Hand-over note: fibre-alignment start-up, visited this week

They build benches that couple optical fibres to light-carrying chips, and they need a six-axis nanopositioning stage to hold and move the chip. Pilot labs are waiting for the first benches. What those labs report will change details, so early units must come soon and be easy to alter. After that they expect 60 a year.

What it must do:
- Carry 0.2 kg. The load's centre lies within 3 mm of the turning axis and up to 20 mm above the mounting face.
- Travel 25 mm in both level directions and 6 mm in height, with the chip level.
- Tip and tilt 10 degrees each way, in any direction, at mid-height.
- Turn endlessly about its own axis.
- Make controlled moves of 10 nm, and cross the field at 20 mm/s when no outside force opposes it.
- Hold its pose with the power off.

What it must fit:
- Optical tables with M6 threads on a 25 mm grid, or 1/4-20 on a 1 inch grid.
- A bolted footprint within 100 x 100 mm. Moving parts and cables may overhang.
- A mounting face never more than 95 mm above the table, because a microscope sits over it.
- Their chip holders, which have four M1.6 screws on a 21.2 mm circle.
- Under 600 g without the cable, as benches are carried between labs.

It works in clean room-temperature air, not in vacuum. Control electronics stand apart, joined by one detachable cable. A 20 N tug on that cable must not reach the moving parts. Lab staff touch the stage while it is live, so it has to pass IEC 61010-1.

This is a premium product: performance comes before price, but they will compare quotes.

Our side is the usual precision-instrument shop. We mill, turn, grind and assemble under microscopes, and outside firms do sheet work, castings, mouldings, printing, heat treatment, coatings, electronics, optics and standard motion parts.

**Design reasoning**

**What the chip weighs on the mechanism**

The load is 0.2 kg. A small platform and a turning stage add about 50 g, so 2.5 N rests on whatever tilts. At 10 degrees the load's centre moves sideways, and that sets the width of the support. Height is tight: 95 mm has to hold six axes. Ten nanometres rules out backlash, and holding without power rules out a drive that needs current to stand still.

**Two flat stages, a tripod and a turntable**

A plain stack of six stages puts two tilt stages on the lifting stage. At about 0.1 kg each they raise its load to 4.5 N. Lifted directly, that is beyond the 3 N of the drive chosen below; on a 30 degree wedge it takes 2.6 N and leaves little in hand.

A hexapod has room for struts about 70 mm long. In the field's corner its top is 17.7 mm off centre, which leans the struts about 15 degrees. With 10 degrees of tilt the joints need 25 degrees, and reach in one axis eats reach in the others.

I split the work. X and Y are two identical 52 mm stages, 14 mm high. Three legs on top make height, tip and tilt together, and a rotary stage sits on their platform.

**Wedges that lift, and how far apart they stand**

Each leg has a driven wedge, moving radially over 12.2 mm, with a free slide on its slope. The slide carries a ball joint. At 30 degrees the lift is 12.2 x tan 30 = 7.0 mm. A 20 degree slope gives 4.4 mm, too little. A 45 degree slope asks the drive for the full weight.

The balls stand on a 20 mm radius, 34.6 mm apart. Ten degrees in the worst direction takes 34.6 x sin 10 = 6.0 mm of height difference. A 25 mm radius would take 7.5 mm and fail. The load's centre is at most 38.1 mm above the balls, so it shifts 38.1 x sin 10 + 3 = 9.6 mm. That is just inside the triangle's inner radius, 10 x cos 10 = 9.8 mm seen from above. With a 15 mm radius it would fall outside and pull on a ball's spring.

**Drives that stand still without power**

A screw of 1 mm pitch turns at 1,200 rpm for 20 mm/s, and must then stop within 1/100,000 of a turn. A linear motor needs current to hold a slope. I use piezo stick-slip drives on all six axes. A slow voltage ramp carries the track along, and a fast drop lets the pad slip back.

One drive serves everywhere: a 2 x 2 mm stack in a milled frame, with an alumina pad on an alumina track. Two spring leaves of about 64 N/mm, bent 0.5 mm, press the pad on with 32 N. At an assumed friction of 0.2 it holds 6.4 N. I expect 2.1 micrometres a step unloaded, so 10 kHz gives 21 mm/s. I rate it at 3 N, where steps shrink to an estimated 0.7 micrometres.

The leaves press directly under the pad and the frame swings on a thin hinge, so this force does not bend the brittle stack. The frame is 7075-T6. Its front wall should see about 260 MPa, too close to the yield of 6061. Its fatigue life at 10 kHz is still to be worked out.

**Force in hand on each axis**

- **X and Y:** accelerating even the whole 0.73 kg, fixed base included, at 1 m/s² would take 0.73 N of the 3 N.
- **Wedges:** even with all 2.5 N on one ball, plus 0.1 N for its slide, a wedge needs 2.6 x tan 30 = 1.5 N.
- **Table:** 3 N at 8.5 mm gives 25 mN m. A load 3 mm off axis at 10 degrees needs 1.96 x sin 10 x 3 = 1.0 mN m.

**Guides, and where the weight stands**

All slides run on bought crossed-roller rails with 1.5 mm rollers: 50 mm long in X and Y, 20 mm in the legs. At full X travel the weight still stands between the ends of the X cage. At full Y travel the Y slide and all on it are centred 15.5 - 13.25 = 2.25 mm outside the X stage's roller line. The preloaded V grooves carry in both directions, so the X slide cannot lift. The table runs in a 10 x 15 x 3 mm four-point bearing, bonded because a press fit would change its preload. The drive's 32 N acts 8.5 mm off its axis, which loads the worst ball like 32 x (1 + 4 x 8.5 / 12.5) = 119 N in the middle, against a static rating of 400 N.

**Ball joints that can be taken apart**

A hardened 3 mm ball sits in a hardened cone, held down by a forked bronze leaf with about 6 N. The stud's flange stands 0.04 mm proud of its recess in the platform, and a screwed steel bar clamps it. The neck narrows to 0.77 mm to clear the fork. With 2 N across it at full tilt, 1.8 mm from the ball's centre, it sees 3.6 / 0.045 = 80 MPa.

**Made sixty times a year**

No part justifies a mould or die, and changes are coming. Bodies are milled or turned from 6061-T6 and anodised, with earth contacts masked. Blind pockets get cutter radii, and most other cuts run out through an edge. Leaves, shims, clamps and bars are laser-cut from stock sheet. Ball studs and seats are turned from 420 steel and hardened. Rails, bearing, stacks, ceramics, glass scales and connectors are bought.

The base plate is 90 mm square. Its slots lie 37.8 mm either side of centre, between the 37.5 mm of a metric grid and the 38.1 mm of an inch grid.

**Leads that do not pull**

Each axis has an optical read head and one 1.2 mm lead, which also feeds its stack. No wire reaches the table, so it turns endlessly. Five leads move. They hang in loops behind the stage, and a saddle clamps them to the base plate. All six plug in under one holder, beside a 51-pole socket: eight poles an axis and three shared. A tug on the cable goes into the base plate. Over the socket's 6 x 22.9 mm bonded face, 20 N is 0.15 MPa.

**Building and servicing it**

Each stack is lapped to its own frame. Slides are rolled on from an open end with their cages, then preloaded. X and Y are preloaded on the bench, as one rail's screws are reached from below, and their leaves are shimmed there too. Then X is screwed to the base plate and Y to X. The legs are built on their carrier, which is screwed down as a unit. The platform's balls are lowered in and the leaves closed over them. The rotary stage, built aside, goes on top, and the leads are plugged in last. The cable unplugs, so a lab can send back the stage without it.

**Verdict against the brief**

- **Level travel:** met, 31 mm in all along X and along Y. Tilting about a point 30 mm above the balls uses 5.2 mm of it to either side.
- **Height travel:** met, 7.0 mm.
- **Tip and tilt:** met on paper, 10 degrees in every direction. With one ball high, that ball also moves inward, and from the middle of the wedges' travel its wedge would run out at 9.4 degrees. The controller therefore takes a height 0.25 mm lower as mid-height; 6 mm of travel still fits, with 3.5 - 0.25 = 3.25 mm left below it. The high ball's wedge then uses (20 x sin 10 - 0.25) / tan 30 + 1.5 x 20 x (1 - cos 10) = 6.04 of its 6.1 mm. With one ball low, that wedge uses (20 x sin 10 + 0.25) / tan 30 - 1.5 x 20 x (1 - cos 10) = 5.99 mm. So little is left for tolerances that the full tilt must be checked on the first stage built; if it falls short, shorter cages must lengthen the wedges' travel.
- **Endless rotation:** met, as no wire or stop reaches the table.
- **Payload:** met on paper, 1.5 N of the rated 3 N at the worst wedge; the rating itself is to be tested.
- **Moves of 10 nm:** to be tested. The stack moves about 36 nm a volt, and the controller must divide the 20 micrometre scale by some 20,000, to 1 nm, so that a move is more than one count.
- **20 mm/s:** to be tested; 21 mm/s by arithmetic, without drag. Each newton of drag takes about (2.1 - 0.7) / 3 = 0.47 micrometres off a step, so 0.2 N from rollers and leads uses up the margin. With 39 N on the pad, 7.8 N of friction at 0.12 micrometres a newton takes 2 x 7.8 x 0.12 = 1.9 of the 3.6 micrometre stroke and leaves 17 mm/s, so a steel shim lies under the root of the X and Y leaves. It is 0.2 mm thick as drawn, and is picked between 0.05 and 0.35 mm to bring each pad to 32 N at most: 0.15 mm more takes off 64 x 0.15 = 9.6 N. If the friction value proves higher than 0.2, or the drag larger, thicker shims must bring the force lower still.
- **Holding unpowered:** to be tested, as the friction value is assumed. A charged stack also shrinks by up to 3.6 micrometres when power goes, so the controller must settle the pose at 0 V before switching off.
- **Table grids:** met for M6, with 0.5 mm of play for 0.3 mm of offset. A 1/4-20 screw has only (7 - 6.35) / 2 = 0.325 mm, too little for tolerances: the slots must be widened to 7.4 mm.
- **Chip holders:** met, four M1.6 threads on 2 x 10.6 = 21.2 mm.
- **Footprint:** met, 90 x 90 mm.
- **Face height:** met, 83.4 mm when level at the top, and under 84 mm at the edge when tilted there.
- **Mass:** met on the estimate, 530 g, which leaves 70 g for the missing earth wires and insulation.
- **Cable tug:** the path is right; the bond is to be tested.
- **IEC 61010-1:** missed so far, and then to be tested, above all earth continuity. Neither the rollers nor the screens of the leads count as a protective earth path: before release the X slide, carrier and platform each need an earth wire, and the wedges, their slides and the table a second insulation from live parts. The wires add drag. Still to be worked out are their ends and their loops, which must clear the legs and the table's screws over the whole travel, and where the insulation lies and how thick it must be for the stacks' 100 V.
- **Early units:** no tooling delays them or later changes, but delivery times of the bought parts are still to be asked.
- **Price:** not costed. Lapping and preloading by hand will weigh on it.

The model does not yet include the three earth wires, the second insulation or the wider slots.

Some weak spots stay open. The rails are open to dust. Tolerances may spread the pad force from about 22 to 39 N, and only X and Y are shimmed; at worst the others hold 0.2 x 22 = 4.4 N. A stack may warm by some 45 K at continuous full speed, which must be checked against its maker's limit. The drag of the hanging leads is unknown until we measure it.

design.py (build123d, millimetres) builds the pieces and their assembly, and ends with product, the parts list, where each made piece names the folder of its shop programs. Its other words: bodies: what moves as one, the first standing still; joins: how the copies of a body hold; joints: a tree, each at 0 in the pose drawn; stops: copies that meet at the end of a range; loops: pins that close a linkage; couples: gears, screws, belts and cables; cables: drawn only; order: each copy with the way it comes from, and how far; show: about six seconds of the product at work; yearly: how many are made in a year; spec: the ratings, loads, sizes and flows of such a product; drives: what moves each axis; tools: tool points with their payload; tolerances: datums, sizes and fits that matter, by piece. Part 1 of 3:

FILE: design.py
"""Six-axis tripod nanopositioner: X and Y stages, three wedge legs, a platform on ball joints and a rotary stage, all on piezo stick-slip drives."""

from collections import defaultdict, namedtuple
from math import atan2, cos, degrees, radians, sin, sqrt, tan

from build123d import *


UP, DOWN, LEFT, RIGHT, FRONT, BACK = (0, 0, 1), (0, 0, -1), (-1, 0, 0), (1, 0, 0), (0, -1, 0), (0, 1, 0)
STANDING, HANGING = (Align.CENTER, Align.CENTER, Align.MIN), (Align.CENTER, Align.CENTER, Align.MAX)


def four(x, y):
    return [(a * x, b * y) for a in (1, -1) for b in (1, -1)]


def turned(points, *angles):
    return [(x * cos(radians(a)) - y * sin(radians(a)), x * sin(radians(a)) + y * cos(radians(a))) for a in angles for x, y in points]


def moved(points, dx, dy):
    return [(x + dx, y + dy) for x, y in points]


def at(points, z):
    return [(x, y, z) for x, y in points]


def span(size, middle=0):
    return middle - size / 2, middle + size / 2


# ---------------------------------------------------------------- holes and edges
# A row of a hole table. kind: "drill", "flat" (a counterbore), "tap" or "ream"; way: into the metal; lead: the mouth's chamfer.
Holes = namedtuple("Holes", "kind d depth points way blind lead", defaults=(DOWN, False, 0))
M16, M2 = 1.6, 2
PITCH = {M16: 0.35, M2: 0.4}
FREE = {M16: 1.8, M2: 2.2}
SINK = {M16: 3, M2: 4.2}
RUN_ON, DRILL_ANGLE, REAM_STOCK = 0.7, 140, 0.1  # the pilot goes on under a tap or reamer
DOWEL_D, DOWEL_FREE, DOWEL_L, DOWEL_DEEP, LONG_DOWEL_L = 2, 2.02, 4, 2.2, 10  # ISO 2338 dowels, bonded into the lower piece
LEAD_IN, EDGE, DRIVER_D = 0.2, 0.2, 3
VENT_W, VENT_DEEP = 1.2, 0.4  # vent grooves run from the holes of a mating face to its edge

# ---------------------------------------------------------------- pose
X_POSE, Y_POSE, LOW_WEDGES, TILT, TABLE_POSE = -13.3, 13, 6, 8, 4

# ---------------------------------------------------------------- crossed roller guides, size 1.5 (rails 3.9 x 4, 8.5 over a pair)
RAIL_W, RAIL_H, RAIL_GAP, RAIL_EDGE, RAIL_SINK, RAIL_HOLE_IN = 3.9, 4, 0.7, 0.2, 1.4, 1.8
ROLLER_D, ROLLER_PITCH, ROLLER_PLAY, CAGE_T, CAGE_H = 1.5, 2.5, 0.02, 0.4, 3.4  # the rollers are preloaded and run without this play
RAIL_BACK = RAIL_GAP / 2 + RAIL_W  # from the rollers' line
RAIL_HOLE, RAIL_END = RAIL_BACK - RAIL_HOLE_IN, RAIL_BACK - RAIL_W / 2
LONG_RAIL, LONG_HOLES = 50, (-20, -10, 0, 10, 20)
SHORT_RAIL, SHORT_HOLES, SHORT_GROOVE = 20, (-5, 5), 2.25  # the groove lies this far from the mounting face
END_SCREW_L, END_HEAD_D, END_HEAD_H = 2.5, 3.5, 0.9
MICRO_HEAD_D, MICRO_HEAD_H = 2.8, 0.8  # JCIS 10-70 pan head, M1.6
LAND_W, LAND_H = 3.2, 0.1  # strip and scale lie against the edges of a ground land along the middle rail
STAGE_TRAVEL, WEDGE_TRAVEL, INCLINE_TRAVEL = 15.5, 6.1, 9  # each way from the middle

# ---------------------------------------------------------------- stick-slip drive, from the pad's contact point
# A frame as thick as the stack holds it between a back block and the head that carries the pad. Two straps and a thin front wall are its spring.
# Behind the block it swings on a hinge, and a pair of leaves presses straight under the pad, so the contact force does not bend the stack.
PAD_D, PAD_H, PAD_PROUD, PAD_PLAY = 1.2, 0.8, 0.3, 0.05
FRAME_T, FRAME_W, FRAME_R, FRAME_HEAD, FRAME_WALL, STRAP, STRAP_R = 2, 4.8, 0.7, 2, 0.6, 0.4, 0.6  # milled, not wire-eroded
HINGE_X, HINGE_Z, FRAME_SCREW, FRAME_TAIL = (-8, -6.4), (-1.9, -1.5), -9.6, -11.2  # the tail's end bears on the wall of its seat
STACK_SOLD, STACK_LAP = 4, 0.1  # the stack's length as sold, +-0.05, and the stock that is lapped off its ceramic end plates
STACK_L, STACK_W, STACK_SQUEEZE = STACK_SOLD - STACK_LAP, 2, 0.011  # the stack is lapped this much longer than its window, and is then squeezed with 60 N
STACK_X, FRAME_UNDER, HINGE_MIDDLE = -(FRAME_HEAD + STACK_L) / 2, PAD_PROUD + FRAME_T, sum(HINGE_X) / 2
FRAME_WINDOW, FRAME_WALL_X = (span(STACK_L - STACK_SQUEEZE, STACK_X), span(FRAME_W - 2 * STRAP)), FRAME_WALL - FRAME_HEAD / 2
FRAME_OUTLINE = [  # each corner with its radius
    (FRAME_TAIL, -FRAME_W / 2, FRAME_R), (FRAME_WALL_X, -FRAME_W / 2, FRAME_R), (FRAME_WALL_X, -FRAME_HEAD / 2, STRAP_R), (FRAME_HEAD / 2, -FRAME_HEAD / 2, 0),
    (FRAME_HEAD / 2, FRAME_HEAD / 2, 0), (FRAME_WALL_X, FRAME_HEAD / 2, STRAP_R), (FRAME_WALL_X, FRAME_W / 2, FRAME_R), (FRAME_TAIL, FRAME_W / 2, FRAME_R),
]
FRAME_HOLES = [Holes("flat", PAD_D + PAD_PLAY, PAD_H - PAD_PROUD, [(0, 0, -PAD_PROUD)]), Holes("tap", M16, FRAME_T, [(FRAME_SCREW, 0, -PAD_PROUD)])]
FRAME_GRIP, FRAME_PLAY, HEAD_ROOM, STACK_ROOM, ROOM_R = 0.6, 0.2, 1.6, 0.4, 0.8  # metal under its screw's head; room beside, before and under the frame
LEAF_COUNT, LEAF_BEND = 2, 0.5  # like leaves lie on each other and bend together; every pair, of about 64 N/mm, is bent this far and presses its pad on with 32 N
LEAF_TIP_R, LEAF_NECK_R = 0.8, 3
SHORT_LEAF_T, SHORT_LEAF_W, SHORT_LEAF_NOSE, SHORT_LEAF_R = 0.46, 6.4, 2, 1.5  # the leaf of the legs and the table
SHORT_LEAF_TIP, SHORT_LEAF_ROOT, SHORT_LEAF_ARM, SHORT_LEAF_PITCH = -1.6, 8.3, 9.1, 3
SHORT_LEAF_X, SHORT_LEAF_SCREWS = (SHORT_LEAF_TIP, SHORT_LEAF_ARM + M16), [(SHORT_LEAF_ARM, y) for y in span(SHORT_LEAF_PITCH)]
LEAF_ROOM_X, LEAF_ROOM_Y, LEAF_ROOM_R = (SHORT_LEAF_X[0] - FRAME_PLAY, SHORT_LEAF_X[1] + FRAME_PLAY), span(SHORT_LEAF_W + 2 * FRAME_PLAY), 1.6
PUSH_BALL, PUSH_PLAY = 2, 0.1  # passes those leaves' force up to the frame

# ---------------------------------------------------------------- encoders and leads
STRIP_W, STRIP_T, LONG_TRACK_T, LONG_STRIP, SHORT_STRIP = 2, 0.5, 0.8, 40, 19.4  # friction strips and glass scales
BOARD_X, BOARD_W, BOARD_T, BOARD_R, BOARD_SCREW = (-11, 8.8), 4.8, 0.8, 0.5, 6.6  # from the encoder's optical centre
BOARD_LEAD_X, BOARD_PIEZO = -9.8, [(-8.3, 1.5), (-8.3, 0.5)]  # where the lead and the two piezo wires are soldered
READ_DROP, FIT_PLAY = 2.5, 0.04  # from every scale to the seat of its board; play of a board or scale between the walls that line it up
BOARD_SEAT_X, BOARD_SEAT_W = (BOARD_X[0] - ROOM_R / 2, BOARD_X[1] + ROOM_R / 2), BOARD_W + FIT_PLAY  # left bare of anodising, as the board's screw earths it
LEAD_D, TAIL_D, WIRE_D, EARTH_D, LOOM_D = 1.2, 0.8, 0.3, 1, 8.5
CLAMP_PITCH, CLAMP_W, CLAMP_T, WAY_DEEP = 9, 3.6, 0.61, 1.05  # a clamp squeezes its leads to the depth of their way

# ---------------------------------------------------------------- base plate
PLATE, PLATE_T, PLATE_R = 90, 6, 2.5
TABLE_SLOTS, TABLE_SLOT_L, TABLE_SLOT_W = four(25, 37.8), 21.5, 7  # an optical table's M6 screws on a 25 mm grid, or 1/4-20 on a 1 inch grid
WINDOW_L, WINDOW_W, WINDOW_R = 64, 20, 4
PLATE_RIM, PLATE_VENT_W, PLATE_VENT_DEEP = 42.5, 2.4, 0.3
PLATE_END_HOLES = turned([(PLATE_RIM, y) for y in (-35, -25, -15, -5, 0, 5, 15, 25, 35)], 0, 180)
PLATE_SIDE_HOLES = turned([(x, -PLATE_RIM) for x in (-7.5, 2.5, 7.5)], 0, 180)
STAGE_RIM, STAGE_MOUNT = 22.5, 15
STAGE_MOUNTS, STAGE_DOWELS = four(STAGE_RIM, STAGE_MOUNT), [(0, STAGE_RIM), (0, -STAGE_RIM)]  # dowels
PLATE_GRID = [p for x in (27.5, 32.5, 37.5) for p in four(x, STAGE_MOUNT)] + four(32.5, 25)
PLATE_VENTS = [((x, y), (x / PLATE_RIM * PLATE / 2, y)) for x, y in PLATE_END_HOLES] + [((x, y), (x, y / PLATE_RIM * PLATE / 2)) for x, y in PLATE_SIDE_HOLES]
SADDLE_AT, SADDLE_L, SADDLE_W, SADDLE_PITCH, SADDLE_WAY, LEAD_PITCH = (-4.5, 36.5), 14, 4.2, 10, 6.4, 1.25  # clamps the five moving leads between the rear slots
SADDLE_SCREWS = [(x, 0) for x in span(SADDLE_PITCH)]
PLATE_HOLES = [
    Holes("tap", M2, PLATE_T, at(PLATE_END_HOLES + PLATE_SIDE_HOLES + PLATE_GRID + STAGE_MOUNTS + moved(SADDLE_SCREWS, *SADDLE_AT), PLATE_T), lead=0.3),
    Holes("ream", DOWEL_FREE, DOWEL_L / 2, at(STAGE_DOWELS, PLATE_T), blind=True, lead=LEAD_IN),
]

# ---------------------------------------------------------------- Nano-D 51 socket (MIL-DTL-32139), the six axes' sockets, their holder and the plugs
SOCKET_Y, SOCKET_W, SOCKET_H, SOCKET_L = 10, 22.9, 3.2, 6
SOCKET_MOUTH, SOCKET_JACKS = (17.4, 2, 2.5), 10.1
PLUG_FLANGE, PLUG_SHELL, PLUG_NECK = 2, (13, 10, 7), 4
HOLDER_L, HOLDER_BRIDGE, HOLDER_H, HOLDER_R, HOLDER_SCREW, GRIP = 36, 25.6, 5.2, 1, 15, 2.3  # GRIP: metal under the head of an M2 x 5
HOLDER_SEAT_W, HOLDER_SEAT_H = SOCKET_W + 0.2, SOCKET_H + 0.1
SOCKET_X = SOCKET_L / 2 - PLATE / 2
HOLDER_SCREWS = [(-PLATE_RIM - SOCKET_X, y) for y in (HOLDER_SCREW, -HOLDER_SCREW)]
NANO_T, NANO_H, NANO_L, NANO_MOUTH, NANO_PITCH, NANO_COUNT = 1.9, 4.4, 4, (3.4, 1, 1.5), 2, 5  # polarised nano connectors, on edge: five face the rear, the X stage's faces the front
WING_Y, WING_WALL, WING_R, WING_X0 = (-9, 9.5), 0.8, 1.6, 5.4  # the holder's wing roofs them and their tails
NANO_XS = [WING_X0 + k * NANO_PITCH for k in range(NANO_COUNT)]
TUNNEL_X = NANO_XS[0] - NANO_PITCH / 2, NANO_XS[-1] + NANO_PITCH / 2
HOLDER_OUTLINE = [  # each corner with its radius
    (-SOCKET_L / 2, -HOLDER_L / 2, HOLDER_R), (SOCKET_L / 2, -HOLDER_L / 2, HOLDER_R), (SOCKET_L / 2, WING_Y[0], WING_R), (TUNNEL_X[1] + WING_WALL, WING_Y[0], 0),
    (TUNNEL_X[1] + WING_WALL, WING_Y[1], 0), (SOCKET_L / 2, WING_Y[1], WING_R), (SOCKET_L / 2, HOLDER_L / 2, HOLDER_R), (-SOCKET_L / 2, HOLDER_L / 2, HOLDER_R),
]
LUG_D, LUG_L, LUG_T, LUG_BARREL, LUG_AT = 4.5, 6, 0.5, 1.8, (-32.5, -STAGE_MOUNT)  # ring terminal of the earth wire
HOLDER_HOLES = [Holes("drill", FREE[M2], GRIP, at(HOLDER_SCREWS, 0), UP)]
SADDLE_HOLES = [Holes("drill", FREE[M2], GRIP, at(SADDLE_SCREWS, GRIP))]

# ---------------------------------------------------------------- X and Y stages, from the middle of the base's underside
STAGE, STAGE_H, GUIDE_Y = 52, 14, 13.25
SEAT_Z, SEAT_Y, SPINE_Z, FLOOR_Z, LEDGE_Z, LEDGE_Y, WALL_Z, WALL_Y = 5.6, 12.7, 6, 4.8, 5.1, 20, 10, 19.1
BAY_L, BAY_RELIEF, RELIEF_Z = 42, (28, 1), 4.2
POCKET_X, POCKET_W, POCKET_Z = (-15, 12), 10, 5.1
DRIVE_X, WAY_W, WIRE_WAY_X, WIRE_WAY_Y, STAGE_CLAMP_X = 0, 1.6, -6.3, (4, 20.5), -22
GUIDE_Z, CEILING_Z = SEAT_Z + RAIL_H / 2, SEAT_Z + RAIL_H
SKIRT_Z, SKIRT_STEP_Z, SKIRT_Y, CLEAR_Z, CLEAR_Y, KEEL_Z, KEEL_Y, LID_Z = 5.7, 6.1, 18.3, 9.9, 13.4, 9.2, 7.5, 10.6
RIB_L, RIB_W, RIB_Z, SCALE_SEAT_Z = 42, 3.6, 7.5, 7.7  # carries the scale in a groove
STAGE_BOARD_X, STAGE_BOARD_Z = -2.5, SCALE_SEAT_Z - STRIP_T - READ_DROP
STAGE_BOARD, STAGE_SEAT_X = Pos(STAGE_BOARD_X, 0, STAGE_BOARD_Z), [STAGE_BOARD_X + x for x in BOARD_SEAT_X]
STAGE_LEAD_WAY = [((STAGE_BOARD_X + BOARD_X[0], 0), (-STAGE / 2, 0))]
PRELOAD_X, BREATHER_X, PRELOAD_L = (-19.2, -10, 0, 10, 19.2), (-11, 0, 11), 4
SLIDE_DOWELS = turned(STAGE_DOWELS, 90)
SLIDE_TOP_X = (-STAGE_RIM, -STAGE_MOUNT, *BREATHER_X, STAGE_MOUNT, STAGE_RIM)
SLIDE_END_HOLES = four(STAGE_RIM, BREATHER_X[-1])
BLOCK_X, BLOCK_SCREWS, BLOCK_SINK = (-19.6, 20.6), [(18.4, 21), (-18, 21)], 1.2
DRIVE_Y, DRIVE_Z, BLOCK_GRIP = GUIDE_Y + RAIL_BACK + LONG_TRACK_T, 7.4, 2.1
FRAME_SEAT_Y = DRIVE_Y + FRAME_UNDER
BLOCK_ROOMS = {
    "seat of the flexure frame": ((DRIVE_X + FRAME_TAIL, DRIVE_X + HEAD_ROOM), FRAME_SEAT_Y),
    "room under the piezo stack": ((DRIVE_X + HINGE_MIDDLE, DRIVE_X + HEAD_ROOM), FRAME_SEAT_Y + STACK_ROOM),
}
RECESS_X, RECESS_Y, RECESS_TOP, RECESS_R = (-15.5, 17.9), 24.3, 9.5, 0.8
LEAF_X, LEAF_W, LEAF_T, LEAF_SCREWS = (DRIVE_X - 1.2, 17.7), 3.9, 0.76, (16.3, 13.3)
LEAF_NOSE, LEAF_SEAT_X, LEAF_SEAT_Y = 3, (LEAF_X[0] - FRAME_PLAY, RECESS_X[1]), 23  # the leaves narrow under the cover, and their seat is sunk into the recess
LEAF_SHIM_T = 0.2  # under the leaves' root; picked from 0.05 to 0.35, so that they press the pad on with 32 N at most
COVER_X, COVER_SCREW, COVER_TAB, COVER_TAB_T, COVER_HOLLOW, COVER_SKIN = (-15.3, 9.5), -13.2, -11.2, 0.8, LEAF_SEAT_X[0], 0.5
COVER_T = STAGE / 2 - RECESS_Y
PIN_D, PIN_L = 1.5, round(LEAF_SEAT_Y + LEAF_SHIM_T + LEAF_BEND - FRAME_SEAT_Y, 1)  # from the frame's head to the bent leaves
STAGE_CLAMP_SCREWS = [(STAGE_CLAMP_X, y * CLAMP_PITCH / 2) for y in (1, -1)]
BASE_RAIL_HOLES = [(x, y * (GUIDE_Y - RAIL_HOLE)) for x in LONG_HOLES for y in (1, -1)]
RAIL_VENTS = [((x, y), (x, y / abs(y) * SEAT_Y)) for x, y in BASE_RAIL_HOLES]
END_RELIEFS = list(zip(four(LONG_RAIL / 2, GUIDE_Y - RAIL_BACK), four(STAGE / 2, GUIDE_Y - RAIL_BACK)))  # beside the heads of the rails' end screws
BLOCK_VENTS = [((x, y), (x, STAGE / 2)) for x, y in BLOCK_SCREWS]
BASE_HOLES = [
    Holes("flat", SINK[M2], FLOOR_Z - GRIP, at(STAGE_MOUNTS, FLOOR_Z)),
    Holes("drill", FREE[M2], GRIP, at(STAGE_MOUNTS, GRIP)),
    Holes("drill", FREE[M16], FLOOR_Z, at(BLOCK_SCREWS, FLOOR_Z)),
    Holes("drill", DRIVER_D, FLOOR_Z, [(0, -GUIDE_Y - RAIL_HOLE, FLOOR_Z)]),  # the driver's way to the screws of the preloaded rail
    Holes("tap", M16, SEAT_Z, at(BASE_RAIL_HOLES, SEAT_Z), lead=LEAD_IN),
    Holes("tap", M16, STAGE_BOARD_Z, [(STAGE_BOARD_X + BOARD_SCREW, 0, STAGE_BOARD_Z)]),
    Holes("tap", M16, SPINE_Z, at(STAGE_CLAMP_SCREWS, SPINE_Z), lead=LEAD_IN),
    Holes("tap", M2, LEDGE_Z, [(x * STAGE_RIM, -STAGE_RIM, LEDGE_Z) for x in (1, -1)], lead=LEAD_IN),
    Holes("tap", M2, 4, [(x * (STAGE_RIM + 0.5), STAGE_RIM, WALL_Z) for x in (1, -1)], blind=True, lead=LEAD_IN),
    Holes("flat", SINK[M16], BLOCK_SINK, at(BLOCK_SCREWS, 0), UP),
    Holes("ream", DOWEL_FREE, DOWEL_DEEP, at(STAGE_DOWELS, 0), UP, True, LEAD_IN),
]
BASE_VENTS = (
    [((x, y), (x / STAGE_RIM * STAGE / 2, y)) for x, y in STAGE_MOUNTS]
    + [((x, y), (x, y / STAGE_RIM * STAGE / 2)) for x, y in four(STAGE_RIM, STAGE_RIM)]
    + BLOCK_VENTS
)
SLIDE_HOLES = [
    Holes("tap", M16, STAGE_H - CEILING_Z, [(x, y * (GUIDE_Y + RAIL_HOLE), CEILING_Z) for x in LONG_HOLES for y in (1, -1)], UP),
    Holes("tap", M2, STAGE_H - LID_Z, [(x, STAGE_RIM, STAGE_H) for x in SLIDE_TOP_X], lead=LEAD_IN),
    Holes("tap", M2, 3.4, [(x, -STAGE_RIM, STAGE_H) for x in SLIDE_TOP_X], blind=True, lead=LEAD_IN),
    Holes("tap", M2, STAGE_H - CLEAR_Z, at(SLIDE_END_HOLES, STAGE_H), lead=LEAD_IN),
    Holes("ream", DOWEL_FREE, DOWEL_L / 2, at(SLIDE_DOWELS, STAGE_H), blind=True, lead=LEAD_IN),
    Holes("tap", M2, STAGE / 2 - SKIRT_Y, [(x, -STAGE / 2, GUIDE_Z) for x in PRELOAD_X], BACK, lead=LEAD_IN),
    Holes("drill", 1.6, STAGE / 2 - STAGE_RIM, [(x, -STAGE / 2, CLEAR_Z) for x in BREATHER_X], BACK, True),
]
SLIDE_VENTS = [((x, y * STAGE_RIM), (x, y * STAGE / 2)) for x in SLIDE_TOP_X for y in (1, -1)] + [((x, y), (x / STAGE_RIM * STAGE / 2, y)) for x, y in SLIDE_END_HOLES]
BLOCK_HOLES = [
    Holes("drill", FREE[M16], BLOCK_GRIP, [(DRIVE_X + FRAME_SCREW, FRAME_SEAT_Y, DRIVE_Z)], BACK),
    Holes("drill", PIN_D + PUSH_PLAY, LEAF_SEAT_Y - FRAME_SEAT_Y - STACK_ROOM, [(DRIVE_X, FRAME_SEAT_Y + STACK_ROOM, DRIVE_Z)], BACK),
    Holes("flat", SINK[M16], RECESS_Y - FRAME_SEAT_Y - BLOCK_GRIP, [(DRIVE_X + FRAME_SCREW, RECESS_Y, DRIVE_Z)], FRONT),
    Holes("tap", M16, LEAF_SEAT_Y - WALL_Y, [(x, LEAF_SEAT_Y, DRIVE_Z) for x in LEAF_SCREWS], FRONT),
    Holes("tap", M16, RECESS_Y - WALL_Y, [(COVER_SCREW, RECESS_Y, DRIVE_Z)], FRONT),
    Holes("tap", M16, WALL_Z - FLOOR_Z, at(BLOCK_SCREWS, WALL_Z), lead=LEAD_IN),
]
COVER_HOLES = [Holes("drill", FREE[M16], COVER_TAB_T, [(COVER_SCREW, 0, COVER_TAB_T)])]

# ---------------------------------------------------------------- legs: x runs outward, from the middle of the fixed rails
LEG_ANGLES, LEG_R = {"a": -60, "b": 60, "c": 180}, 22.5
LEG_X, LEG_W, LEG_H, CHANNEL_Z, MOUTH_Y, MOUTH_Z = (-12.5, 11), 17, 4, 3.7, 3, 2.1
FLUTE_D, FLUTE_X, FLUTE_Z = 1.3, 1.2, 2.3
FLUTES = [(x + dx, y) for x in SHORT_HOLES for dx in (FLUTE_X, -FLUTE_X) for y in span(LEG_W)]
LEG_GUIDE_Y = LEG_W / 2 - RAIL_BACK
LEG_RAIL_HOLES = [(x, y * (LEG_GUIDE_Y + RAIL_HOLE)) for x in SHORT_HOLES for y in (1, -1)]
LEG_MOUNTS = turned([(8, -LEG_GUIDE_Y - RAIL_HOLE)], 0, 180)
LEG_DRIVE, LEG_BOARD = [(0, y) for y in span(LAND_W + STRIP_W)[::-1]]  # the pad presses in the middle, between the rollers at every point of the stroke
LEG_TRACK_Z = LEG_H + 2 * SHORT_GROOVE - RAIL_H + LAND_H - STRIP_T
LEG_FRAME_Z, LEG_BOARD_Z = LEG_TRACK_Z - FRAME_UNDER, LEG_TRACK_Z - READ_DROP
LEG_LEAF_ANGLE, LEG_LEAF_Z = -90, LEG_FRAME_Z - PUSH_BALL + LEAF_BEND  # the leaves lie across the underside, in a shallow seat
LEG_LEAF_SCREWS = moved(turned(SHORT_LEAF_SCREWS, LEG_LEAF_ANGLE), *LEG_DRIVE)
LEG_LEAF_Y = [LEG_DRIVE[1] - x for x in LEAF_ROOM_X[::-1]]
CHANNEL_Y, RUN_OUT = (LEG_BOARD[1] - BOARD_W / 2, LEG_DRIVE[1] + FRAME_W / 2 + FRAME_PLAY), 2  # the board lies against the channel's wall
LEG_ROOMS = {
    "channel": ((LEG_X[0] - RUN_OUT, LEG_X[1] + RUN_OUT), CHANNEL_Y, CHANNEL_Z),
    "mouth": ((0, LEG_X[1] + RUN_OUT), (CHANNEL_Y[0], MOUTH_Y), MOUTH_Z),
    "seat of the flexure frame": ((FRAME_TAIL, HEAD_ROOM), (LEG_BOARD[1], CHANNEL_Y[1]), LEG_FRAME_Z),
    "seat of the read head": ((LEG_X[0] - RUN_OUT, BOARD_SEAT_X[1]), (CHANNEL_Y[0], 0), LEG_BOARD_Z),
    "room under the piezo stack": ((HINGE_MIDDLE, HEAD_ROOM), (-ROOM_R, CHANNEL_Y[1]), LEG_FRAME_Z - STACK_ROOM),
}
LEG_HOLES = [
    Holes("tap", M16, LEG_H, at(LEG_RAIL_HOLES + LEG_MOUNTS + LEG_LEAF_SCREWS, LEG_H), lead=LEAD_IN),
    Holes("drill", FREE[M16], LEG_FRAME_Z, [(FRAME_SCREW, LEG_DRIVE[1], LEG_FRAME_Z)]),
    Holes("drill", PUSH_BALL + PUSH_PLAY, LEG_FRAME_Z - STACK_ROOM, at([LEG_DRIVE], LEG_FRAME_Z - STACK_ROOM)),
    Holes("tap", M16, LEG_BOARD_Z, [(BOARD_SCREW, LEG_BOARD[1], LEG_BOARD_Z)]),
    Holes("flat", SINK[M16], LEG_FRAME_Z - FRAME_GRIP, [(FRAME_SCREW, LEG_DRIVE[1], 0)], UP),
]
WEDGE_L, WEDGE_W, WEDGE_PLATE_T, WEDGE_H, SLOPE, WEDGE_SEAT, WEDGE_RAIL_S = 13, 19.5, 2, 9.4, 30, 0.2, 7
WEDGE_SCREWS, WEDGE_DOWELS, WEDGE_GRIP, TIP_ROOM = [(-1.7, 7.5), (-1.7, -7.5)], [(3.5, 7.5), (3.5, -7.5)], 1.1, 1  # screwed from below, as the incline slide covers it
COS, SIN, TAN = cos(radians(SLOPE)), sin(radians(SLOPE)), tan(radians(SLOPE))
WEDGE_TOP = WEDGE_H + WEDGE_SEAT / COS
SLOPE_SEAT = Pos(WEDGE_L / 2, 0, WEDGE_H) * Rot(0, -SLOPE, 0) * Pos(-WEDGE_RAIL_S, 0, 0)  # the middle of the inclined rail's seat
WEDGE_PLATE_HOLES = [
    Holes("tap", M16, WEDGE_PLATE_T, [(x, 0, WEDGE_PLATE_T) for x in SHORT_HOLES], lead=LEAD_IN),
    Holes("drill", FREE[M16], WEDGE_PLATE_T, at(WEDGE_SCREWS, WEDGE_PLATE_T)),
    Holes("ream", DOWEL_FREE, WEDGE_PLATE_T, at(WEDGE_DOWELS, WEDGE_PLATE_T), lead=LEAD_IN),
    Holes("flat", SINK[M16], WEDGE_PLATE_T - WEDGE_GRIP, at(WEDGE_SCREWS, 0), UP),
]
WEDGE_PLATE_VENTS = [((x, y), (x, y / abs(y) * WEDGE_W / 2)) for x, y in WEDGE_SCREWS]
WEDGE_HOLES = [
    Holes("tap", M16, 2.6, at(WEDGE_SCREWS, 0), UP, True, LEAD_IN),
    Holes("flat", FREE[M16], TIP_ROOM, [(x, 0, 0) for x in SHORT_HOLES], UP),  # over the tips of the lower rail's screws
    Holes("ream", DOWEL_FREE, DOWEL_DEEP, at(WEDGE_DOWELS, 0), UP, True, LEAD_IN),
    Holes("tap", M16, 5, [tuple((SLOPE_SEAT * Pos(x, 0, 0)).position) for x in SHORT_HOLES], (SIN, 0, -COS), lead=LEAD_IN),
]
SLIDER_L, SLIDER_W, SLIDER_H, SLIDER_BEVEL, SLIDER_LIFT = 20, 21, 8, 1.5, 2 * SHORT_GROOVE - RAIL_H
HOLLOW_Z, HOLLOW_X, HOLLOW_R, SLIDER_PLAY, SCALLOP_R, SCALLOP_DEEP = 5.9, (-6.9, 5.8), 2.5, 0.3, 2.6, 1.3
SLIDER_END, HOLLOW_DEEP, SET_L = SLIDER_L / 2, SLIDER_H - HOLLOW_Z, 2
SCALLOP_X = SLIDER_END + SCALLOP_R - SCALLOP_DEEP
SLIDER_SIDE = [
    (-SLIDER_END, 0), (SLIDER_END, 0), (SLIDER_END, SLIDER_H - SLIDER_BEVEL), (SLIDER_END - SLIDER_BEVEL, SLIDER_H), (HOLLOW_X[1], SLIDER_H), (HOLLOW_X[1] - HOLLOW_DEEP * TAN, HOLLOW_Z),
    (HOLLOW_X[0] + HOLLOW_DEEP / TAN, HOLLOW_Z), (HOLLOW_X[0], SLIDER_H), (SLIDER_BEVEL - SLIDER_END, SLIDER_H), (-SLIDER_END, SLIDER_H - SLIDER_BEVEL),
]

# ---------------------------------------------------------------- ball joints
BALL_D, BALL_R, BALL_H, BALL_DROP = 3, 20, 7.35, 6.8  # circle of the balls, height over the slide's underside, drop under the platform's top
CUP_D, CUP_H, CUP_Z, CUP_HOLE, GLUE_PLAY = 4, 1.7, 4.9, 0.8, 0.08
NECK_D, NECK_TAPER, NECK_R, COLLAR_D, COLLAR_H = 1.2, 7, 0.5, 2.8, 1.2  # the neck tapers from the collar to the ball, so that it clears the fork at full tilt
FORK_T, SHIM_T, FORK_X, FORK_W, FORK_TIP_W, FORK_SLOT, FORK_SLOT_X, FORK_R = 0.38, 0.91, (-1.8, 8.8), 7, 4.6, 2, 2.6, 1
FORK_SCREWS, FORK_EYE_X, FORK_EYE_D = [(7.3, 2), (7.3, -2)], 4.4, 1.6
SHIM_Z, SHIM_SEAT_X, SHIM_SEAT_W = 7.4, (HOLLOW_X[1] - 1, SLIDER_END), FORK_W + 0.2  # the spacer is lapped until the ball lifts the leaf 0.16, which then holds it with 6 N
BAR_PITCH, BAR_W, BAR_T, BAR_EYE_D, BAR_HOLE = 10, 3.6, 0.46, 4.3, 3.2  # the ball passes through the holder's eye, which clears the leaf at full tilt
FLANGE_SEAT_D, FLANGE_PLAY, FLANGE_H, FLANGE_PROUD = 4, 0.05, 0.5, 0.04  # the stud's ground flange stands proud of its seat in the platform, and the holder clamps it
FLANGE_SEAT_DEEP = FLANGE_H - FLANGE_PROUD
SLIDER_HOLES = [
    Holes("tap", M16, 3.6, at(LEG_RAIL_HOLES, RAIL_H), UP),
    Holes("tap", M16, SHIM_Z - RAIL_H, at(FORK_SCREWS, SHIM_Z)),
    Holes("flat", CUP_D, HOLLOW_Z - CUP_Z, [(0, 0, HOLLOW_Z)]),
    Holes("tap", M16, (SLIDER_W - LEG_W) / 2 - SLIDER_PLAY, [(x, SLIDER_W / 2, RAIL_H / 2) for x in SHORT_HOLES], FRONT, lead=LEAD_IN),
]

# ---------------------------------------------------------------- carrier plate and cable cover
CARRIER_T, CARRIER_R, CARRIER_FLAT, LEG_SEAT, SEAT_PLAY, RELIEF_D = 4.5, 35.5, 19, 0.5, 0.05, 1.6
CARRIER_SLOT = 4  # the counterbores of the four mounting screws are drawn out by this much
LABEL_L, LABEL_W, LABEL_IN, LABEL_DEEP, LABEL_R = 34.5, 3.4, 0.7, 0.5, 0.8
OUTLET_ANGLE, WELL_R, WELL_Z, TROUGH_W, TROUGH_R, OUTLET_W, CARRIER_CLAMP_R = 120, 8.8, 1.5, 7.6, 20, 4.4, 27
DISC_D, DISC_T, DISC_PLAY, DISC_RELIEF_D, DISC_NOTCH_W, DISC_NOTCH_R, DISC_SINK_D, DISC_SINK = 39, 2, 0.2, 2, 2, 4.5, 3.8, 0.5
DISC_SCREWS, CARRIER_SPARES = turned([(10.7, 0)], 0, 240), turned([(24.8, 0)], 0, 240)
CARRIER_CLAMP_SCREWS = turned([(CARRIER_CLAMP_R, y * CLAMP_PITCH / 2) for y in (1, -1)], OUTLET_ANGLE)
CARRIER_LEG_SCREWS = turned([(LEG_R + x, y) for x, y in LEG_MOUNTS], *LEG_ANGLES.values())
LEAF_WINDOW = [LEG_R + LEG_DRIVE[0] + y for y in LEAF_ROOM_Y], LEG_LEAF_Y  # each leg's leaves go in through the carrier
CARRIER_CORNERS = turned([(CARRIER_R, y * CARRIER_FLAT / 2) for y in (-1, 1)], *LEG_ANGLES.values())
CARRIER_OUTLINE = [*CARRIER_CORNERS[:4], (-STAGE / 2, STAGE / 2), *CARRIER_CORNERS[4:], (-STAGE / 2, -STAGE / 2)]
CARRIER_SLOTS = [((x, y), (x, y - y / abs(y) * CARRIER_SLOT)) for x, y in STAGE_MOUNTS]
SEAT_XS, SEAT_YS = (LEG_R + LEG_X[0] - SEAT_PLAY, LEG_R + LEG_X[1] + SEAT_PLAY), span(LEG_W + 2 * SEAT_PLAY)
SEAT_RELIEFS = [(x, y) for x in SEAT_XS for y in SEAT_YS] + [(LEG_R + x, SEAT_YS[0]) for x in (*SHORT_HOLES, LEG_MOUNTS[0][0])]
RUN_OUT_W, SLOT_RUN_OUTS = 3.2, [((STAGE_RIM, -STAGE_MOUNT), *turned([(LEG_R + 1.5, LEG_W / 2)], LEG_ANGLES["a"]))]  # three of the slots open into a leg's seat
SLOT_RUN_OUTS += [((-STAGE_RIM, y * (STAGE_MOUNT - CARRIER_SLOT)), (-STAGE_RIM, y * LEG_W / 2)) for y in (1, -1)]
LABEL_ANGLE = degrees(atan2(CARRIER_OUTLINE[0][1] + STAGE / 2, CARRIER_OUTLINE[0][0] + STAGE / 2))  # of the edge that the label lies along
LABEL_EDGE = turned([CARRIER_OUTLINE[-1], CARRIER_OUTLINE[0]], -LABEL_ANGLE)
LABEL_X, LABEL_Y = span(LABEL_L, (LABEL_EDGE[0][0] + LABEL_EDGE[1][0]) / 2), span(LABEL_W, LABEL_EDGE[0][1] + LABEL_IN + LABEL_W / 2)
DISC_INNER, DISC_GAP = LEG_R + LEG_X[0] - DISC_PLAY, LEG_W + 2 * DISC_PLAY  # the gaps for the legs
CARRIER_HOLES = [
    Holes("drill", FREE[M2], GRIP, at(STAGE_MOUNTS, GRIP)),
    Holes("drill", FREE[M16], CARRIER_T - LEG_SEAT, at(CARRIER_LEG_SCREWS, CARRIER_T - LEG_SEAT)),
    Holes("tap", M2, CARRIER_T, at(DISC_SCREWS, CARRIER_T), lead=LEAD_IN),
    Holes("tap", M16, CARRIER_T, at(CARRIER_SPARES + CARRIER_CLAMP_SCREWS, CARRIER_T), lead=LEAD_IN),
    Holes("flat", SINK[M16], BLOCK_SINK, at(CARRIER_LEG_SCREWS, 0), UP),
    Holes("ream", DOWEL_FREE, DOWEL_DEEP, at(STAGE_DOWELS, 0), UP, True, LEAD_IN),
]
DISC_HOLES = [
    Holes("flat", DISC_SINK_D, DISC_SINK, at(DISC_SCREWS, DISC_T)),
    Holes("drill", FREE[M2], DISC_T - DISC_SINK, at(DISC_SCREWS, DISC_T - DISC_SINK)),
]

# ---------------------------------------------------------------- platform and rotary stage, from the platform's top
PLATFORM_D, PLATFORM_T, NOTCH_W, NOTCH_R, NOTCH_ROOF, NOTCH_CORNER = 45, 4, 15, 17.6, 2, 1.6
ROTARY, HOUSING_H, ROTARY_H, TABLE_D, TABLE_Z, TABLE_TOP, BORE_D = 32, 5, 10, 25.5, 9.3, 11.3, 4
ROTARY_MOUNTS, ROTARY_SEAT_Z, LID_SCREWS, LID_SEAT_Z = four(12.9, 7.5), 7.4, four(10.1, 12.6), 1.2
ROTARY_DOWELS = turned([(14.2, -3.9)], 0, 180)
TABLE_ROOM_D, TABLE_ROOM_Z = 26, 9.1
PORT_X, PORT_W, PORT_H, PORT_DEEP, PORT_FOOT_X, PORT_FOOT_H = -1.9, 1.7, 3, 2.5, 0.2, 0.7
BEARING_BORE, BEARING_D, BEARING_B, BEARING_Z, BEARING_BALL, BEARING_BALLS = 10, 15, 3, 5.6, 1.4, 12  # four-point contact, preloaded by oversize balls
BEARING_PLAY, PILOT_PLAY, SHOULDER_D, LIP_D = 0.02, 0.02, 11.2, 14  # both rings are bonded against shoulders, as a press would change the preload
ROTOR_D, ROTOR_Z, ROTOR_TOP, HUB_Z, CAVITY_D, CAVITY_Z, CAVITY_TOP = 19.6, 4.4, 5.4, 5.2, 21, 2.9, 5.8
FRICTION_RING, CODE_DISC = (15.4, 19.4), (10.2, 14.2)
PILOT_RIB, PILOT_RIB_H = (CODE_DISC[1] + FIT_PLAY, FRICTION_RING[0] - FIT_PLAY), 0.3  # centres the code disc inside it and the friction ring round it
ROTARY_DRIVE, ROTARY_BOARD_X, RING_Z, ROTARY_LEAF_ANGLE, LEAF_POCKET_DEEP = (0, -8.5), 6.1, ROTOR_Z - STRIP_T, 135, 1.9
ROTARY_LEAF_SCREWS = moved(turned(SHORT_LEAF_SCREWS, ROTARY_LEAF_ANGLE), *ROTARY_DRIVE)
LEAF_POCKET = [[middle + v for v in room] for middle, room in zip(*turned([ROTARY_DRIVE], -ROTARY_LEAF_ANGLE), (LEAF_ROOM_X, LEAF_ROOM_Y))]  # in the platform, along the leaf
ROTOR_SCREWS = turned([(3.5, 0)], 0, 120, 240)
TABLE_THREADS, TABLE_PINS = turned([(10.6, 0)], 0, 90, 180, 270), four(5, 5) + [(0, 6.3), (0, -6.3)]
BAR_SCREWS, STUD_SEATS = [(BALL_R, y * BAR_PITCH / 2) for y in (1, -1)], turned([(BALL_R, 0)], *LEG_ANGLES.values())
ROTARY_BOARD_Z, FRAME_SEAT_Z = RING_Z - READ_DROP, RING_Z - FRAME_UNDER
ROTARY_LEAF_Z = FRAME_SEAT_Z - PUSH_BALL + LEAF_BEND  # the leaves' shallow seat in the housing's underside
ROTARY_LEAD_Z, ROTARY_WIRE_Z = ROTARY_BOARD_Z + BOARD_T + LEAD_D / 2, FRAME_SEAT_Z - STACK_ROOM
SLEEVE_D, SLEEVE_L = 2.2, 4  # the rubber bush that holds the lead
ROOM_Y = span(FRAME_W + 2 * FRAME_PLAY, ROTARY_DRIVE[1])
HOUSING_ROOMS = {
    "seat of the flexure frame": ((FRAME_TAIL, HEAD_ROOM), ROOM_Y, FRAME_SEAT_Z),
    "room under the piezo stack": ((HINGE_MIDDLE, HEAD_ROOM), ROOM_Y, ROTARY_WIRE_Z),
    "seat of the read head": (span(BOARD_SEAT_W, ROTARY_BOARD_X), [-x for x in BOARD_SEAT_X[::-1]], ROTARY_BOARD_Z),
}
WIRE_BEND = (-3.3, 4.4)  # the piezo wires' way goes round the aperture
ROTARY_WIRE_WAYS = [((ROTARY_BOARD_X - BOARD_W / 2, WIRE_BEND[1]), WIRE_BEND), (WIRE_BEND, (WIRE_BEND[0], ROOM_Y[1]))]
PLATFORM_HOLES = [
    Holes("tap", M2, PLATFORM_T, at(ROTARY_MOUNTS, 0), lead=LEAD_IN),
    Holes("tap", M16, NOTCH_ROOF, at(turned(BAR_SCREWS, *LEG_ANGLES.values()), 0), lead=0.1),
    Holes("ream", DOWEL_FREE, PLATFORM_T, at(ROTARY_DOWELS, 0), lead=LEAD_IN),
    Holes("flat", FLANGE_SEAT_D, FLANGE_SEAT_DEEP, at(STUD_SEATS, -NOTCH_ROOF), UP),
]
HOUSING_HOLES = [
    Holes("drill", BORE_D, CAVITY_Z, [(0, 0, CAVITY_Z)]),
    Holes("drill", FREE[M2], HOUSING_H, at(ROTARY_MOUNTS, HOUSING_H)),
    Holes("drill", FREE[M16], HOUSING_H, at(LID_SCREWS, HOUSING_H)),
    Holes("drill", FREE[M16], FRAME_SEAT_Z, [(FRAME_SCREW, ROTARY_DRIVE[1], FRAME_SEAT_Z)]),
    Holes("drill", PUSH_BALL + PUSH_PLAY, ROTARY_WIRE_Z, at([ROTARY_DRIVE], ROTARY_WIRE_Z)),
    Holes("tap", M16, CAVITY_Z, at(ROTARY_LEAF_SCREWS, CAVITY_Z)),
    Holes("tap", M16, ROTARY_BOARD_Z, [(ROTARY_BOARD_X, -BOARD_SCREW, ROTARY_BOARD_Z)]),
    Holes("ream", DOWEL_FREE, HOUSING_H, at(ROTARY_DOWELS, HOUSING_H), lead=LEAD_IN),
    Holes("drill", SLEEVE_D, ROTARY / 2 + BOARD_SEAT_X[0], [(ROTARY_BOARD_X, ROTARY / 2, ROTARY_LEAD_Z)], FRONT),
    Holes("flat", SINK[M16], LID_SEAT_Z, at(LID_SCREWS, 0), UP),
    Holes("flat", SINK[M16], FRAME_SEAT_Z - FRAME_GRIP, [(FRAME_SCREW, ROTARY_DRIVE[1], 0)], UP),
]
HOUSING_VENTS = [((x, y), (x / abs(x) * ROTARY / 2, y)) for x, y in ROTARY_MOUNTS]

LID_HOLES = [
    Holes("flat", SINK[M2], ROTARY_H - ROTARY_SEAT_Z, at(ROTARY_MOUNTS, ROTARY_H)),
    Holes("tap", M16, ROTARY_H - HOUSING_H, at(LID_SCREWS, ROTARY_H), lead=0.4),
    Holes("drill", FREE[M2], ROTARY_H - HOUSING_H, at(ROTARY_MOUNTS, HOUSING_H), UP),
    Holes("ream", DOWEL_FREE, ROTARY_H - HOUSING_H, at(ROTARY_DOWELS, HOUSING_H), UP, lead=LEAD_IN),
]
TABLE_HOLES = [
    Holes("tap", M16, TABLE_TOP - TABLE_Z, at(TABLE_THREADS, TABLE_TOP), lead=LEAD_IN),
    Holes("drill", 1.2, TABLE_TOP - TABLE_Z, at(TABLE_PINS, TABLE_TOP), lead=0.1),  # plain, not tapped M1.2
    Holes("tap", M16, 2.8, at(ROTOR_SCREWS, HUB_Z), UP, True),
]
ROTOR_HOLES = [Holes("drill", FREE[M16], HUB_Z - ROTOR_Z, at(ROTOR_SCREWS, HUB_Z))]


# ================================================================ features
def pilot(row):
    """The drill that goes before a tap or reamer, or makes a plain hole."""
    return {"tap": row.d - PITCH.get(row.d, 0), "ream": DOWEL_D - REAM_STOCK}.get(row.kind, row.d)


def holes(table):
    for row in table:
        r, core = row.d / 2, pilot(row) / 2
        end = row.depth + RUN_ON * (row.blind and row.kind != "drill")
        point = core / tan(radians(DRILL_ANGLE / 2)) * row.blind
        outline = [(0, 0), (r + row.lead, 0), (r, -row.lead), (r, -row.depth)] + [(core, -row.depth), (core, -end)] * row.blind + [(0, -end - point)]
        with BuildSketch(Plane.XZ) as half:
            Polygon(*dict.fromkeys(outline), align=None)
        tool = revolve(half.sketch, Axis.Z, mode=Mode.PRIVATE)
        with Locations(*[Plane(p, z_dir=-Vector(row.way)) for p in row.points]):
            add(tool, mode=Mode.SUBTRACT)


def block(x, y, z, r=0, mode=Mode.ADD, plane=Plane.XY):
    """A block between two x, two y and two z; r rounds its upright corners."""
    with BuildSketch(plane.offset(min(z))) as outline:
        with Locations((sum(x) / 2, sum(y) / 2)):
            size = abs(x[1] - x[0]), abs(y[1] - y[0])
            RectangleRounded(*size, r) if r else Rectangle(*size)
    extrude(outline.sketch, abs(z[1] - z[0]), mode=mode)


def pocket(x, y, z, r=0, plane=Plane.XY):
    block(x, y, z, r, Mode.SUBTRACT, plane)


def grooves(lines, width, face, floor):
    with BuildSketch(Plane.XY.offset(min(face, floor))) as outline:
        for a, b in lines:
            SlotCenterPoint(((a[0] + b[0]) / 2, (a[1] + b[1]) / 2), b, width)
    extrude(outline.sketch, abs(face - floor), mode=Mode.SUBTRACT)


def prism(corners, z):
    """An outline whose corners have their own radii, between two heights."""
    with BuildSketch(Plane.XY.offset(z[0])) as outline:
        Polygon(*[(x, y) for x, y, _ in corners], align=None)
        for x, y, r in corners:
            if r:
                fillet(outline.vertices().sort_by_distance((x, y))[0], r)
    extrude(outline.sketch, z[1] - z[0])


def rim(part, end):
    """The outer edges of the top (-1) or bottom (0) face."""
    return part.faces().filter_by(Plane.XY).sort_by(Axis.Z)[end].outer_wire().edges()


def slab(x, y, z, ends=(0, -1)):
    """A block with broken upright edges, and broken rims at those ends."""
    with BuildPart() as piece:
        block(x, y, z)
        chamfer(piece.edges().filter_by(Axis.Z), 1.5 * EDGE)
        for end in ends:
            chamfer(rim(piece, end), EDGE)
    add(piece.part)


# ================================================================ made pieces
def make_base_plate():
    with BuildPart() as plate:
        with BuildSketch():
            RectangleRounded(PLATE, PLATE, PLATE_R)
            RectangleRounded(WINDOW_L, WINDOW_W, WINDOW_R, mode=Mode.SUBTRACT)
            with Locations(*TABLE_SLOTS):
                SlotOverall(TABLE_SLOT_L, TABLE_SLOT_W, mode=Mode.SUBTRACT)
        extrude(amount=PLATE_T)
        chamfer(rim(plate, -1), EDGE)
        grooves(PLATE_VENTS, PLATE_VENT_W, 0, PLATE_VENT_DEEP)
        holes(PLATE_HOLES)
    return plate.part


def make_socket_holder():
    with BuildPart() as holder:
        prism(HOLDER_OUTLINE, (0, HOLDER_H))
        for side in (1, -1):
            pocket(span(SOCKET_L), (side * HOLDER_BRIDGE / 2, side * HOLDER_L / 2), (GRIP, HOLDER_H))
        pocket((-SOCKET_L / 2, TUNNEL_X[1]), span(HOLDER_SEAT_W), (0, HOLDER_SEAT_H))
        pocket(TUNNEL_X, span(HOLDER_L), (0, NANO_H))
        holes(HOLDER_HOLES)
    return holder.part


def make_lead_saddle():
    with BuildPart() as saddle:
        block(span(SADDLE_L), span(SADDLE_W), (0, GRIP), HOLDER_R)
        pocket(span(SADDLE_WAY), span(SADDLE_W), (0, WAY_DEEP))
        holes(SADDLE_HOLES)
    return saddle.part


def make_stage_base():
    half, shoulder = STAGE / 2, GUIDE_Y - RAIL_BACK
    with BuildPart() as base:
        slab(span(STAGE), span(STAGE), (0, WALL_Z), [0])
        with BuildSketch(Plane.YZ):
            Polygon((-half, WALL_Z), (-half, LEDGE_Z), (-LEDGE_Y, LEDGE_Z), (-LEDGE_Y, FLOOR_Z), (-SEAT_Y, FLOOR_Z), (-SEAT_Y, SEAT_Z), (-shoulder, SEAT_Z), (-shoulder, SPINE_Z),
                    (shoulder, SPINE_Z), (shoulder, SEAT_Z), (SEAT_Y, SEAT_Z), (SEAT_Y, FLOOR_Z), (WALL_Y, FLOOR_Z), (WALL_Y, WALL_Z), align=None)
        extrude(amount=half, both=True, mode=Mode.SUBTRACT)
        pocket(span(BAY_L), (WALL_Y, half), (FLOOR_Z, WALL_Z))
        pocket(span(BAY_RELIEF[0]), span(2 * BAY_RELIEF[1], half), (RELIEF_Z, FLOOR_Z), RECESS_R)
        grooves([((POCKET_X[0] + POCKET_W / 2, 0), (POCKET_X[1] - POCKET_W / 2, 0))], POCKET_W, SPINE_Z, POCKET_Z)
        pocket(STAGE_SEAT_X, span(BOARD_SEAT_W), (STAGE_BOARD_Z, POCKET_Z), ROOM_R)
        grooves(STAGE_LEAD_WAY, WAY_W, SPINE_Z, SPINE_Z - WAY_DEEP)
        grooves([[(WIRE_WAY_X, y) for y in WIRE_WAY_Y]], WAY_W, SPINE_Z, RELIEF_Z)
        grooves(END_RELIEFS, VENT_W, SPINE_Z, SEAT_Z)
        grooves(RAIL_VENTS, VENT_W, SEAT_Z, SEAT_Z - VENT_DEEP)
        grooves(BLOCK_VENTS, VENT_W, FLOOR_Z, FLOOR_Z - VENT_DEEP)
        grooves(BASE_VENTS, VENT_W, 0, VENT_DEEP)
        holes(BASE_HOLES)
    return base.part


def make_stage_slide():
    half, shoulder = STAGE / 2, GUIDE_Y + RAIL_BACK
    with BuildPart() as slide:
        slab(span(STAGE), span(STAGE), (SKIRT_Z, STAGE_H), [-1])
        with BuildSketch(Plane.YZ):
            Polygon((half, SKIRT_Z), (half, LID_Z), (SKIRT_Y, LID_Z), (SKIRT_Y, KEEL_Z), (shoulder, KEEL_Z), (shoulder, CEILING_Z), (CLEAR_Y, CEILING_Z), (CLEAR_Y, CLEAR_Z),
                    (KEEL_Y, CLEAR_Z), (KEEL_Y, KEEL_Z), (-KEEL_Y, KEEL_Z), (-KEEL_Y, CLEAR_Z), (-CLEAR_Y, CLEAR_Z), (-CLEAR_Y, CEILING_Z), (-SKIRT_Y, CEILING_Z),
                    (-SKIRT_Y, SKIRT_STEP_Z), (-LEDGE_Y, SKIRT_STEP_Z), (-LEDGE_Y, SKIRT_Z), align=None)
        extrude(amount=half, both=True, mode=Mode.SUBTRACT)
        block(span(RIB_L), span(RIB_W), (RIB_Z, KEEL_Z))
        pocket(span(RIB_L), span(STRIP_W + FIT_PLAY), (RIB_Z, SCALE_SEAT_Z))
        grooves(SLIDE_VENTS, VENT_W, STAGE_H, STAGE_H - VENT_DEEP)
        holes(SLIDE_HOLES)
    return slide.part


def make_drive_housing():
    with BuildPart() as housing:
        block(BLOCK_X, (WALL_Y, STAGE / 2), (FLOOR_Z, WALL_Z))
        for x, floor in BLOCK_ROOMS.values():
            pocket(x, (WALL_Y, floor), (FLOOR_Z, WALL_Z))
        pocket(RECESS_X, (0, RECESS_TOP), (-STAGE / 2, -RECESS_Y), RECESS_R, Plane.XZ)
        pocket(LEAF_SEAT_X, (0, RECESS_TOP), (-RECESS_Y, -LEAF_SEAT_Y), RECESS_R, Plane.XZ)
        holes(BLOCK_HOLES)
    return housing.part


def make_drive_cover():
    with BuildPart() as cover:
        block(COVER_X, span(LEAF_W), (0, COVER_T), RECESS_R)
        pocket((COVER_X[0], COVER_TAB), span(LEAF_W), (COVER_TAB_T, COVER_T))
        pocket((COVER_HOLLOW, COVER_X[1]), span(LEAF_W), (0, COVER_T - COVER_SKIN))
        holes(COVER_HOLES)
    return cover.part


def leaf_outline(ends, load, root, nose, width, heel_r):
    """From a parallel nose to the root, the flanks lie on lines through the point of load, so that the leaf bends evenly."""
    (tip, heel), neck = ends, load + (root - load) * nose / width
    side = [(tip, nose / 2, LEAF_TIP_R), (neck, nose / 2, LEAF_NECK_R), (root, width / 2, 0), (heel, width / 2, heel_r)]
    return [(x, -y, r) for x, y, r in side] + side[::-1]


def make_preload_leaf():
    with BuildPart() as leaf:
        prism(leaf_outline(LEAF_X, DRIVE_X, COVER_X[1], LEAF_NOSE, LEAF_W, RECESS_R), (0, LEAF_T))
        with Locations(*[(x, 0) for x in LEAF_SCREWS]):
            Hole(FREE[M16] / 2)
    return leaf.part


def make_leaf_shim():
    with BuildPart() as shim:
        block((COVER_X[1], LEAF_X[1]), span(LEAF_W), (0, LEAF_SHIM_T), RECESS_R)
        with Locations(*[(x, 0) for x in LEAF_SCREWS]):
            Hole(FREE[M16] / 2)
    return shim.part


def make_short_preload_leaf():
    with BuildPart() as leaf:
        prism(leaf_outline(SHORT_LEAF_X, 0, SHORT_LEAF_ROOT, SHORT_LEAF_NOSE, SHORT_LEAF_W, SHORT_LEAF_R), (0, SHORT_LEAF_T))
        with Locations(*SHORT_LEAF_SCREWS):
            Hole(FREE[M16] / 2)
    return leaf.part


def make_flexure_frame():
    height = -FRAME_UNDER, -PAD_PROUD
    with BuildPart() as frame:
        prism(FRAME_OUTLINE, height)
        pocket(*FRAME_WINDOW, height, STRAP_R)
        for groove in zip(height, HINGE_Z):
            pocket(HINGE_X, span(FRAME_W), groove)
        holes(FRAME_HOLES)
    return frame.part


def make_lead_clamp():
    with BuildPart() as clamp:
        with BuildSketch():
            SlotCenterToCenter(CLAMP_PITCH, CLAMP_W, rotation=90)
            with GridLocations(0, CLAMP_PITCH, 1, 2):
                Circle(FREE[M16] / 2, mode=Mode.SUBTRACT)
        extrude(amount=CLAMP_T)
    return clamp.part


def make_carrier_plate():
    with BuildPart() as carrier:
        with BuildSketch():
            Polygon(*CARRIER_OUTLINE, align=None)
        extrude(amount=CARRIER_T)
        chamfer(rim(carrier, -1) + rim(carrier, 0), EDGE)
        with BuildSketch(Plane.XY.offset(CARRIER_T)):
            with PolarLocations(0, 3, LEG_ANGLES["a"]):
                with Locations((sum(SEAT_XS) / 2, 0)):
                    Rectangle(SEAT_XS[1] - SEAT_XS[0], SEAT_YS[1] - SEAT_YS[0])
                with Locations(*SEAT_RELIEFS):
                    Circle(RELIEF_D / 2)
        extrude(amount=-LEG_SEAT, mode=Mode.SUBTRACT)
        for angle in LEG_ANGLES.values():
            pocket(*LEAF_WINDOW, (0, CARRIER_T), LEAF_ROOM_R, Plane.XY.rotated((0, 0, angle)))
        grooves(SLOT_RUN_OUTS, RUN_OUT_W, CARRIER_T, CARRIER_T - LEG_SEAT)
        grooves(CARRIER_SLOTS, SINK[M2], CARRIER_T, GRIP)
        pocket(LABEL_X, LABEL_Y, (CARRIER_T - LABEL_DEEP, CARRIER_T), LABEL_R, Plane.XY.rotated((0, 0, LABEL_ANGLE)))
        outlet = Plane.XY.rotated((0, 0, OUTLET_ANGLE))
        with BuildSketch(outlet.offset(CARRIER_T)):
            Circle(WELL_R)
            SlotCenterPoint(((TROUGH_R - TROUGH_W / 2) / 2, 0), (0, 0), TROUGH_W)
        extrude(amount=WELL_Z - CARRIER_T, mode=Mode.SUBTRACT)
        pocket((0, CARRIER_R + OUTLET_W), span(OUTLET_W), (CARRIER_T - WAY_DEEP, CARRIER_T), plane=outlet)
        holes(CARRIER_HOLES)
    return carrier.part


def make_cable_cover():
    with BuildPart() as cover:
        with BuildSketch():
            Circle(DISC_D / 2)
            with PolarLocations(0, 3, LEG_ANGLES["a"]):
                with Locations((DISC_INNER, 0)):
                    Rectangle(DISC_D, DISC_GAP, align=(Align.MIN, Align.CENTER), mode=Mode.SUBTRACT)
                with Locations(*[(DISC_INNER, y) for y in span(DISC_GAP)]):
                    Circle(DISC_RELIEF_D / 2, mode=Mode.SUBTRACT)
                with Locations((DISC_INNER, LEG_BOARD[1])):
                    SlotOverall(2 * (DISC_INNER - DISC_NOTCH_R), DISC_NOTCH_W, mode=Mode.SUBTRACT)
        extrude(amount=DISC_T)
        holes(DISC_HOLES)
    return cover.part
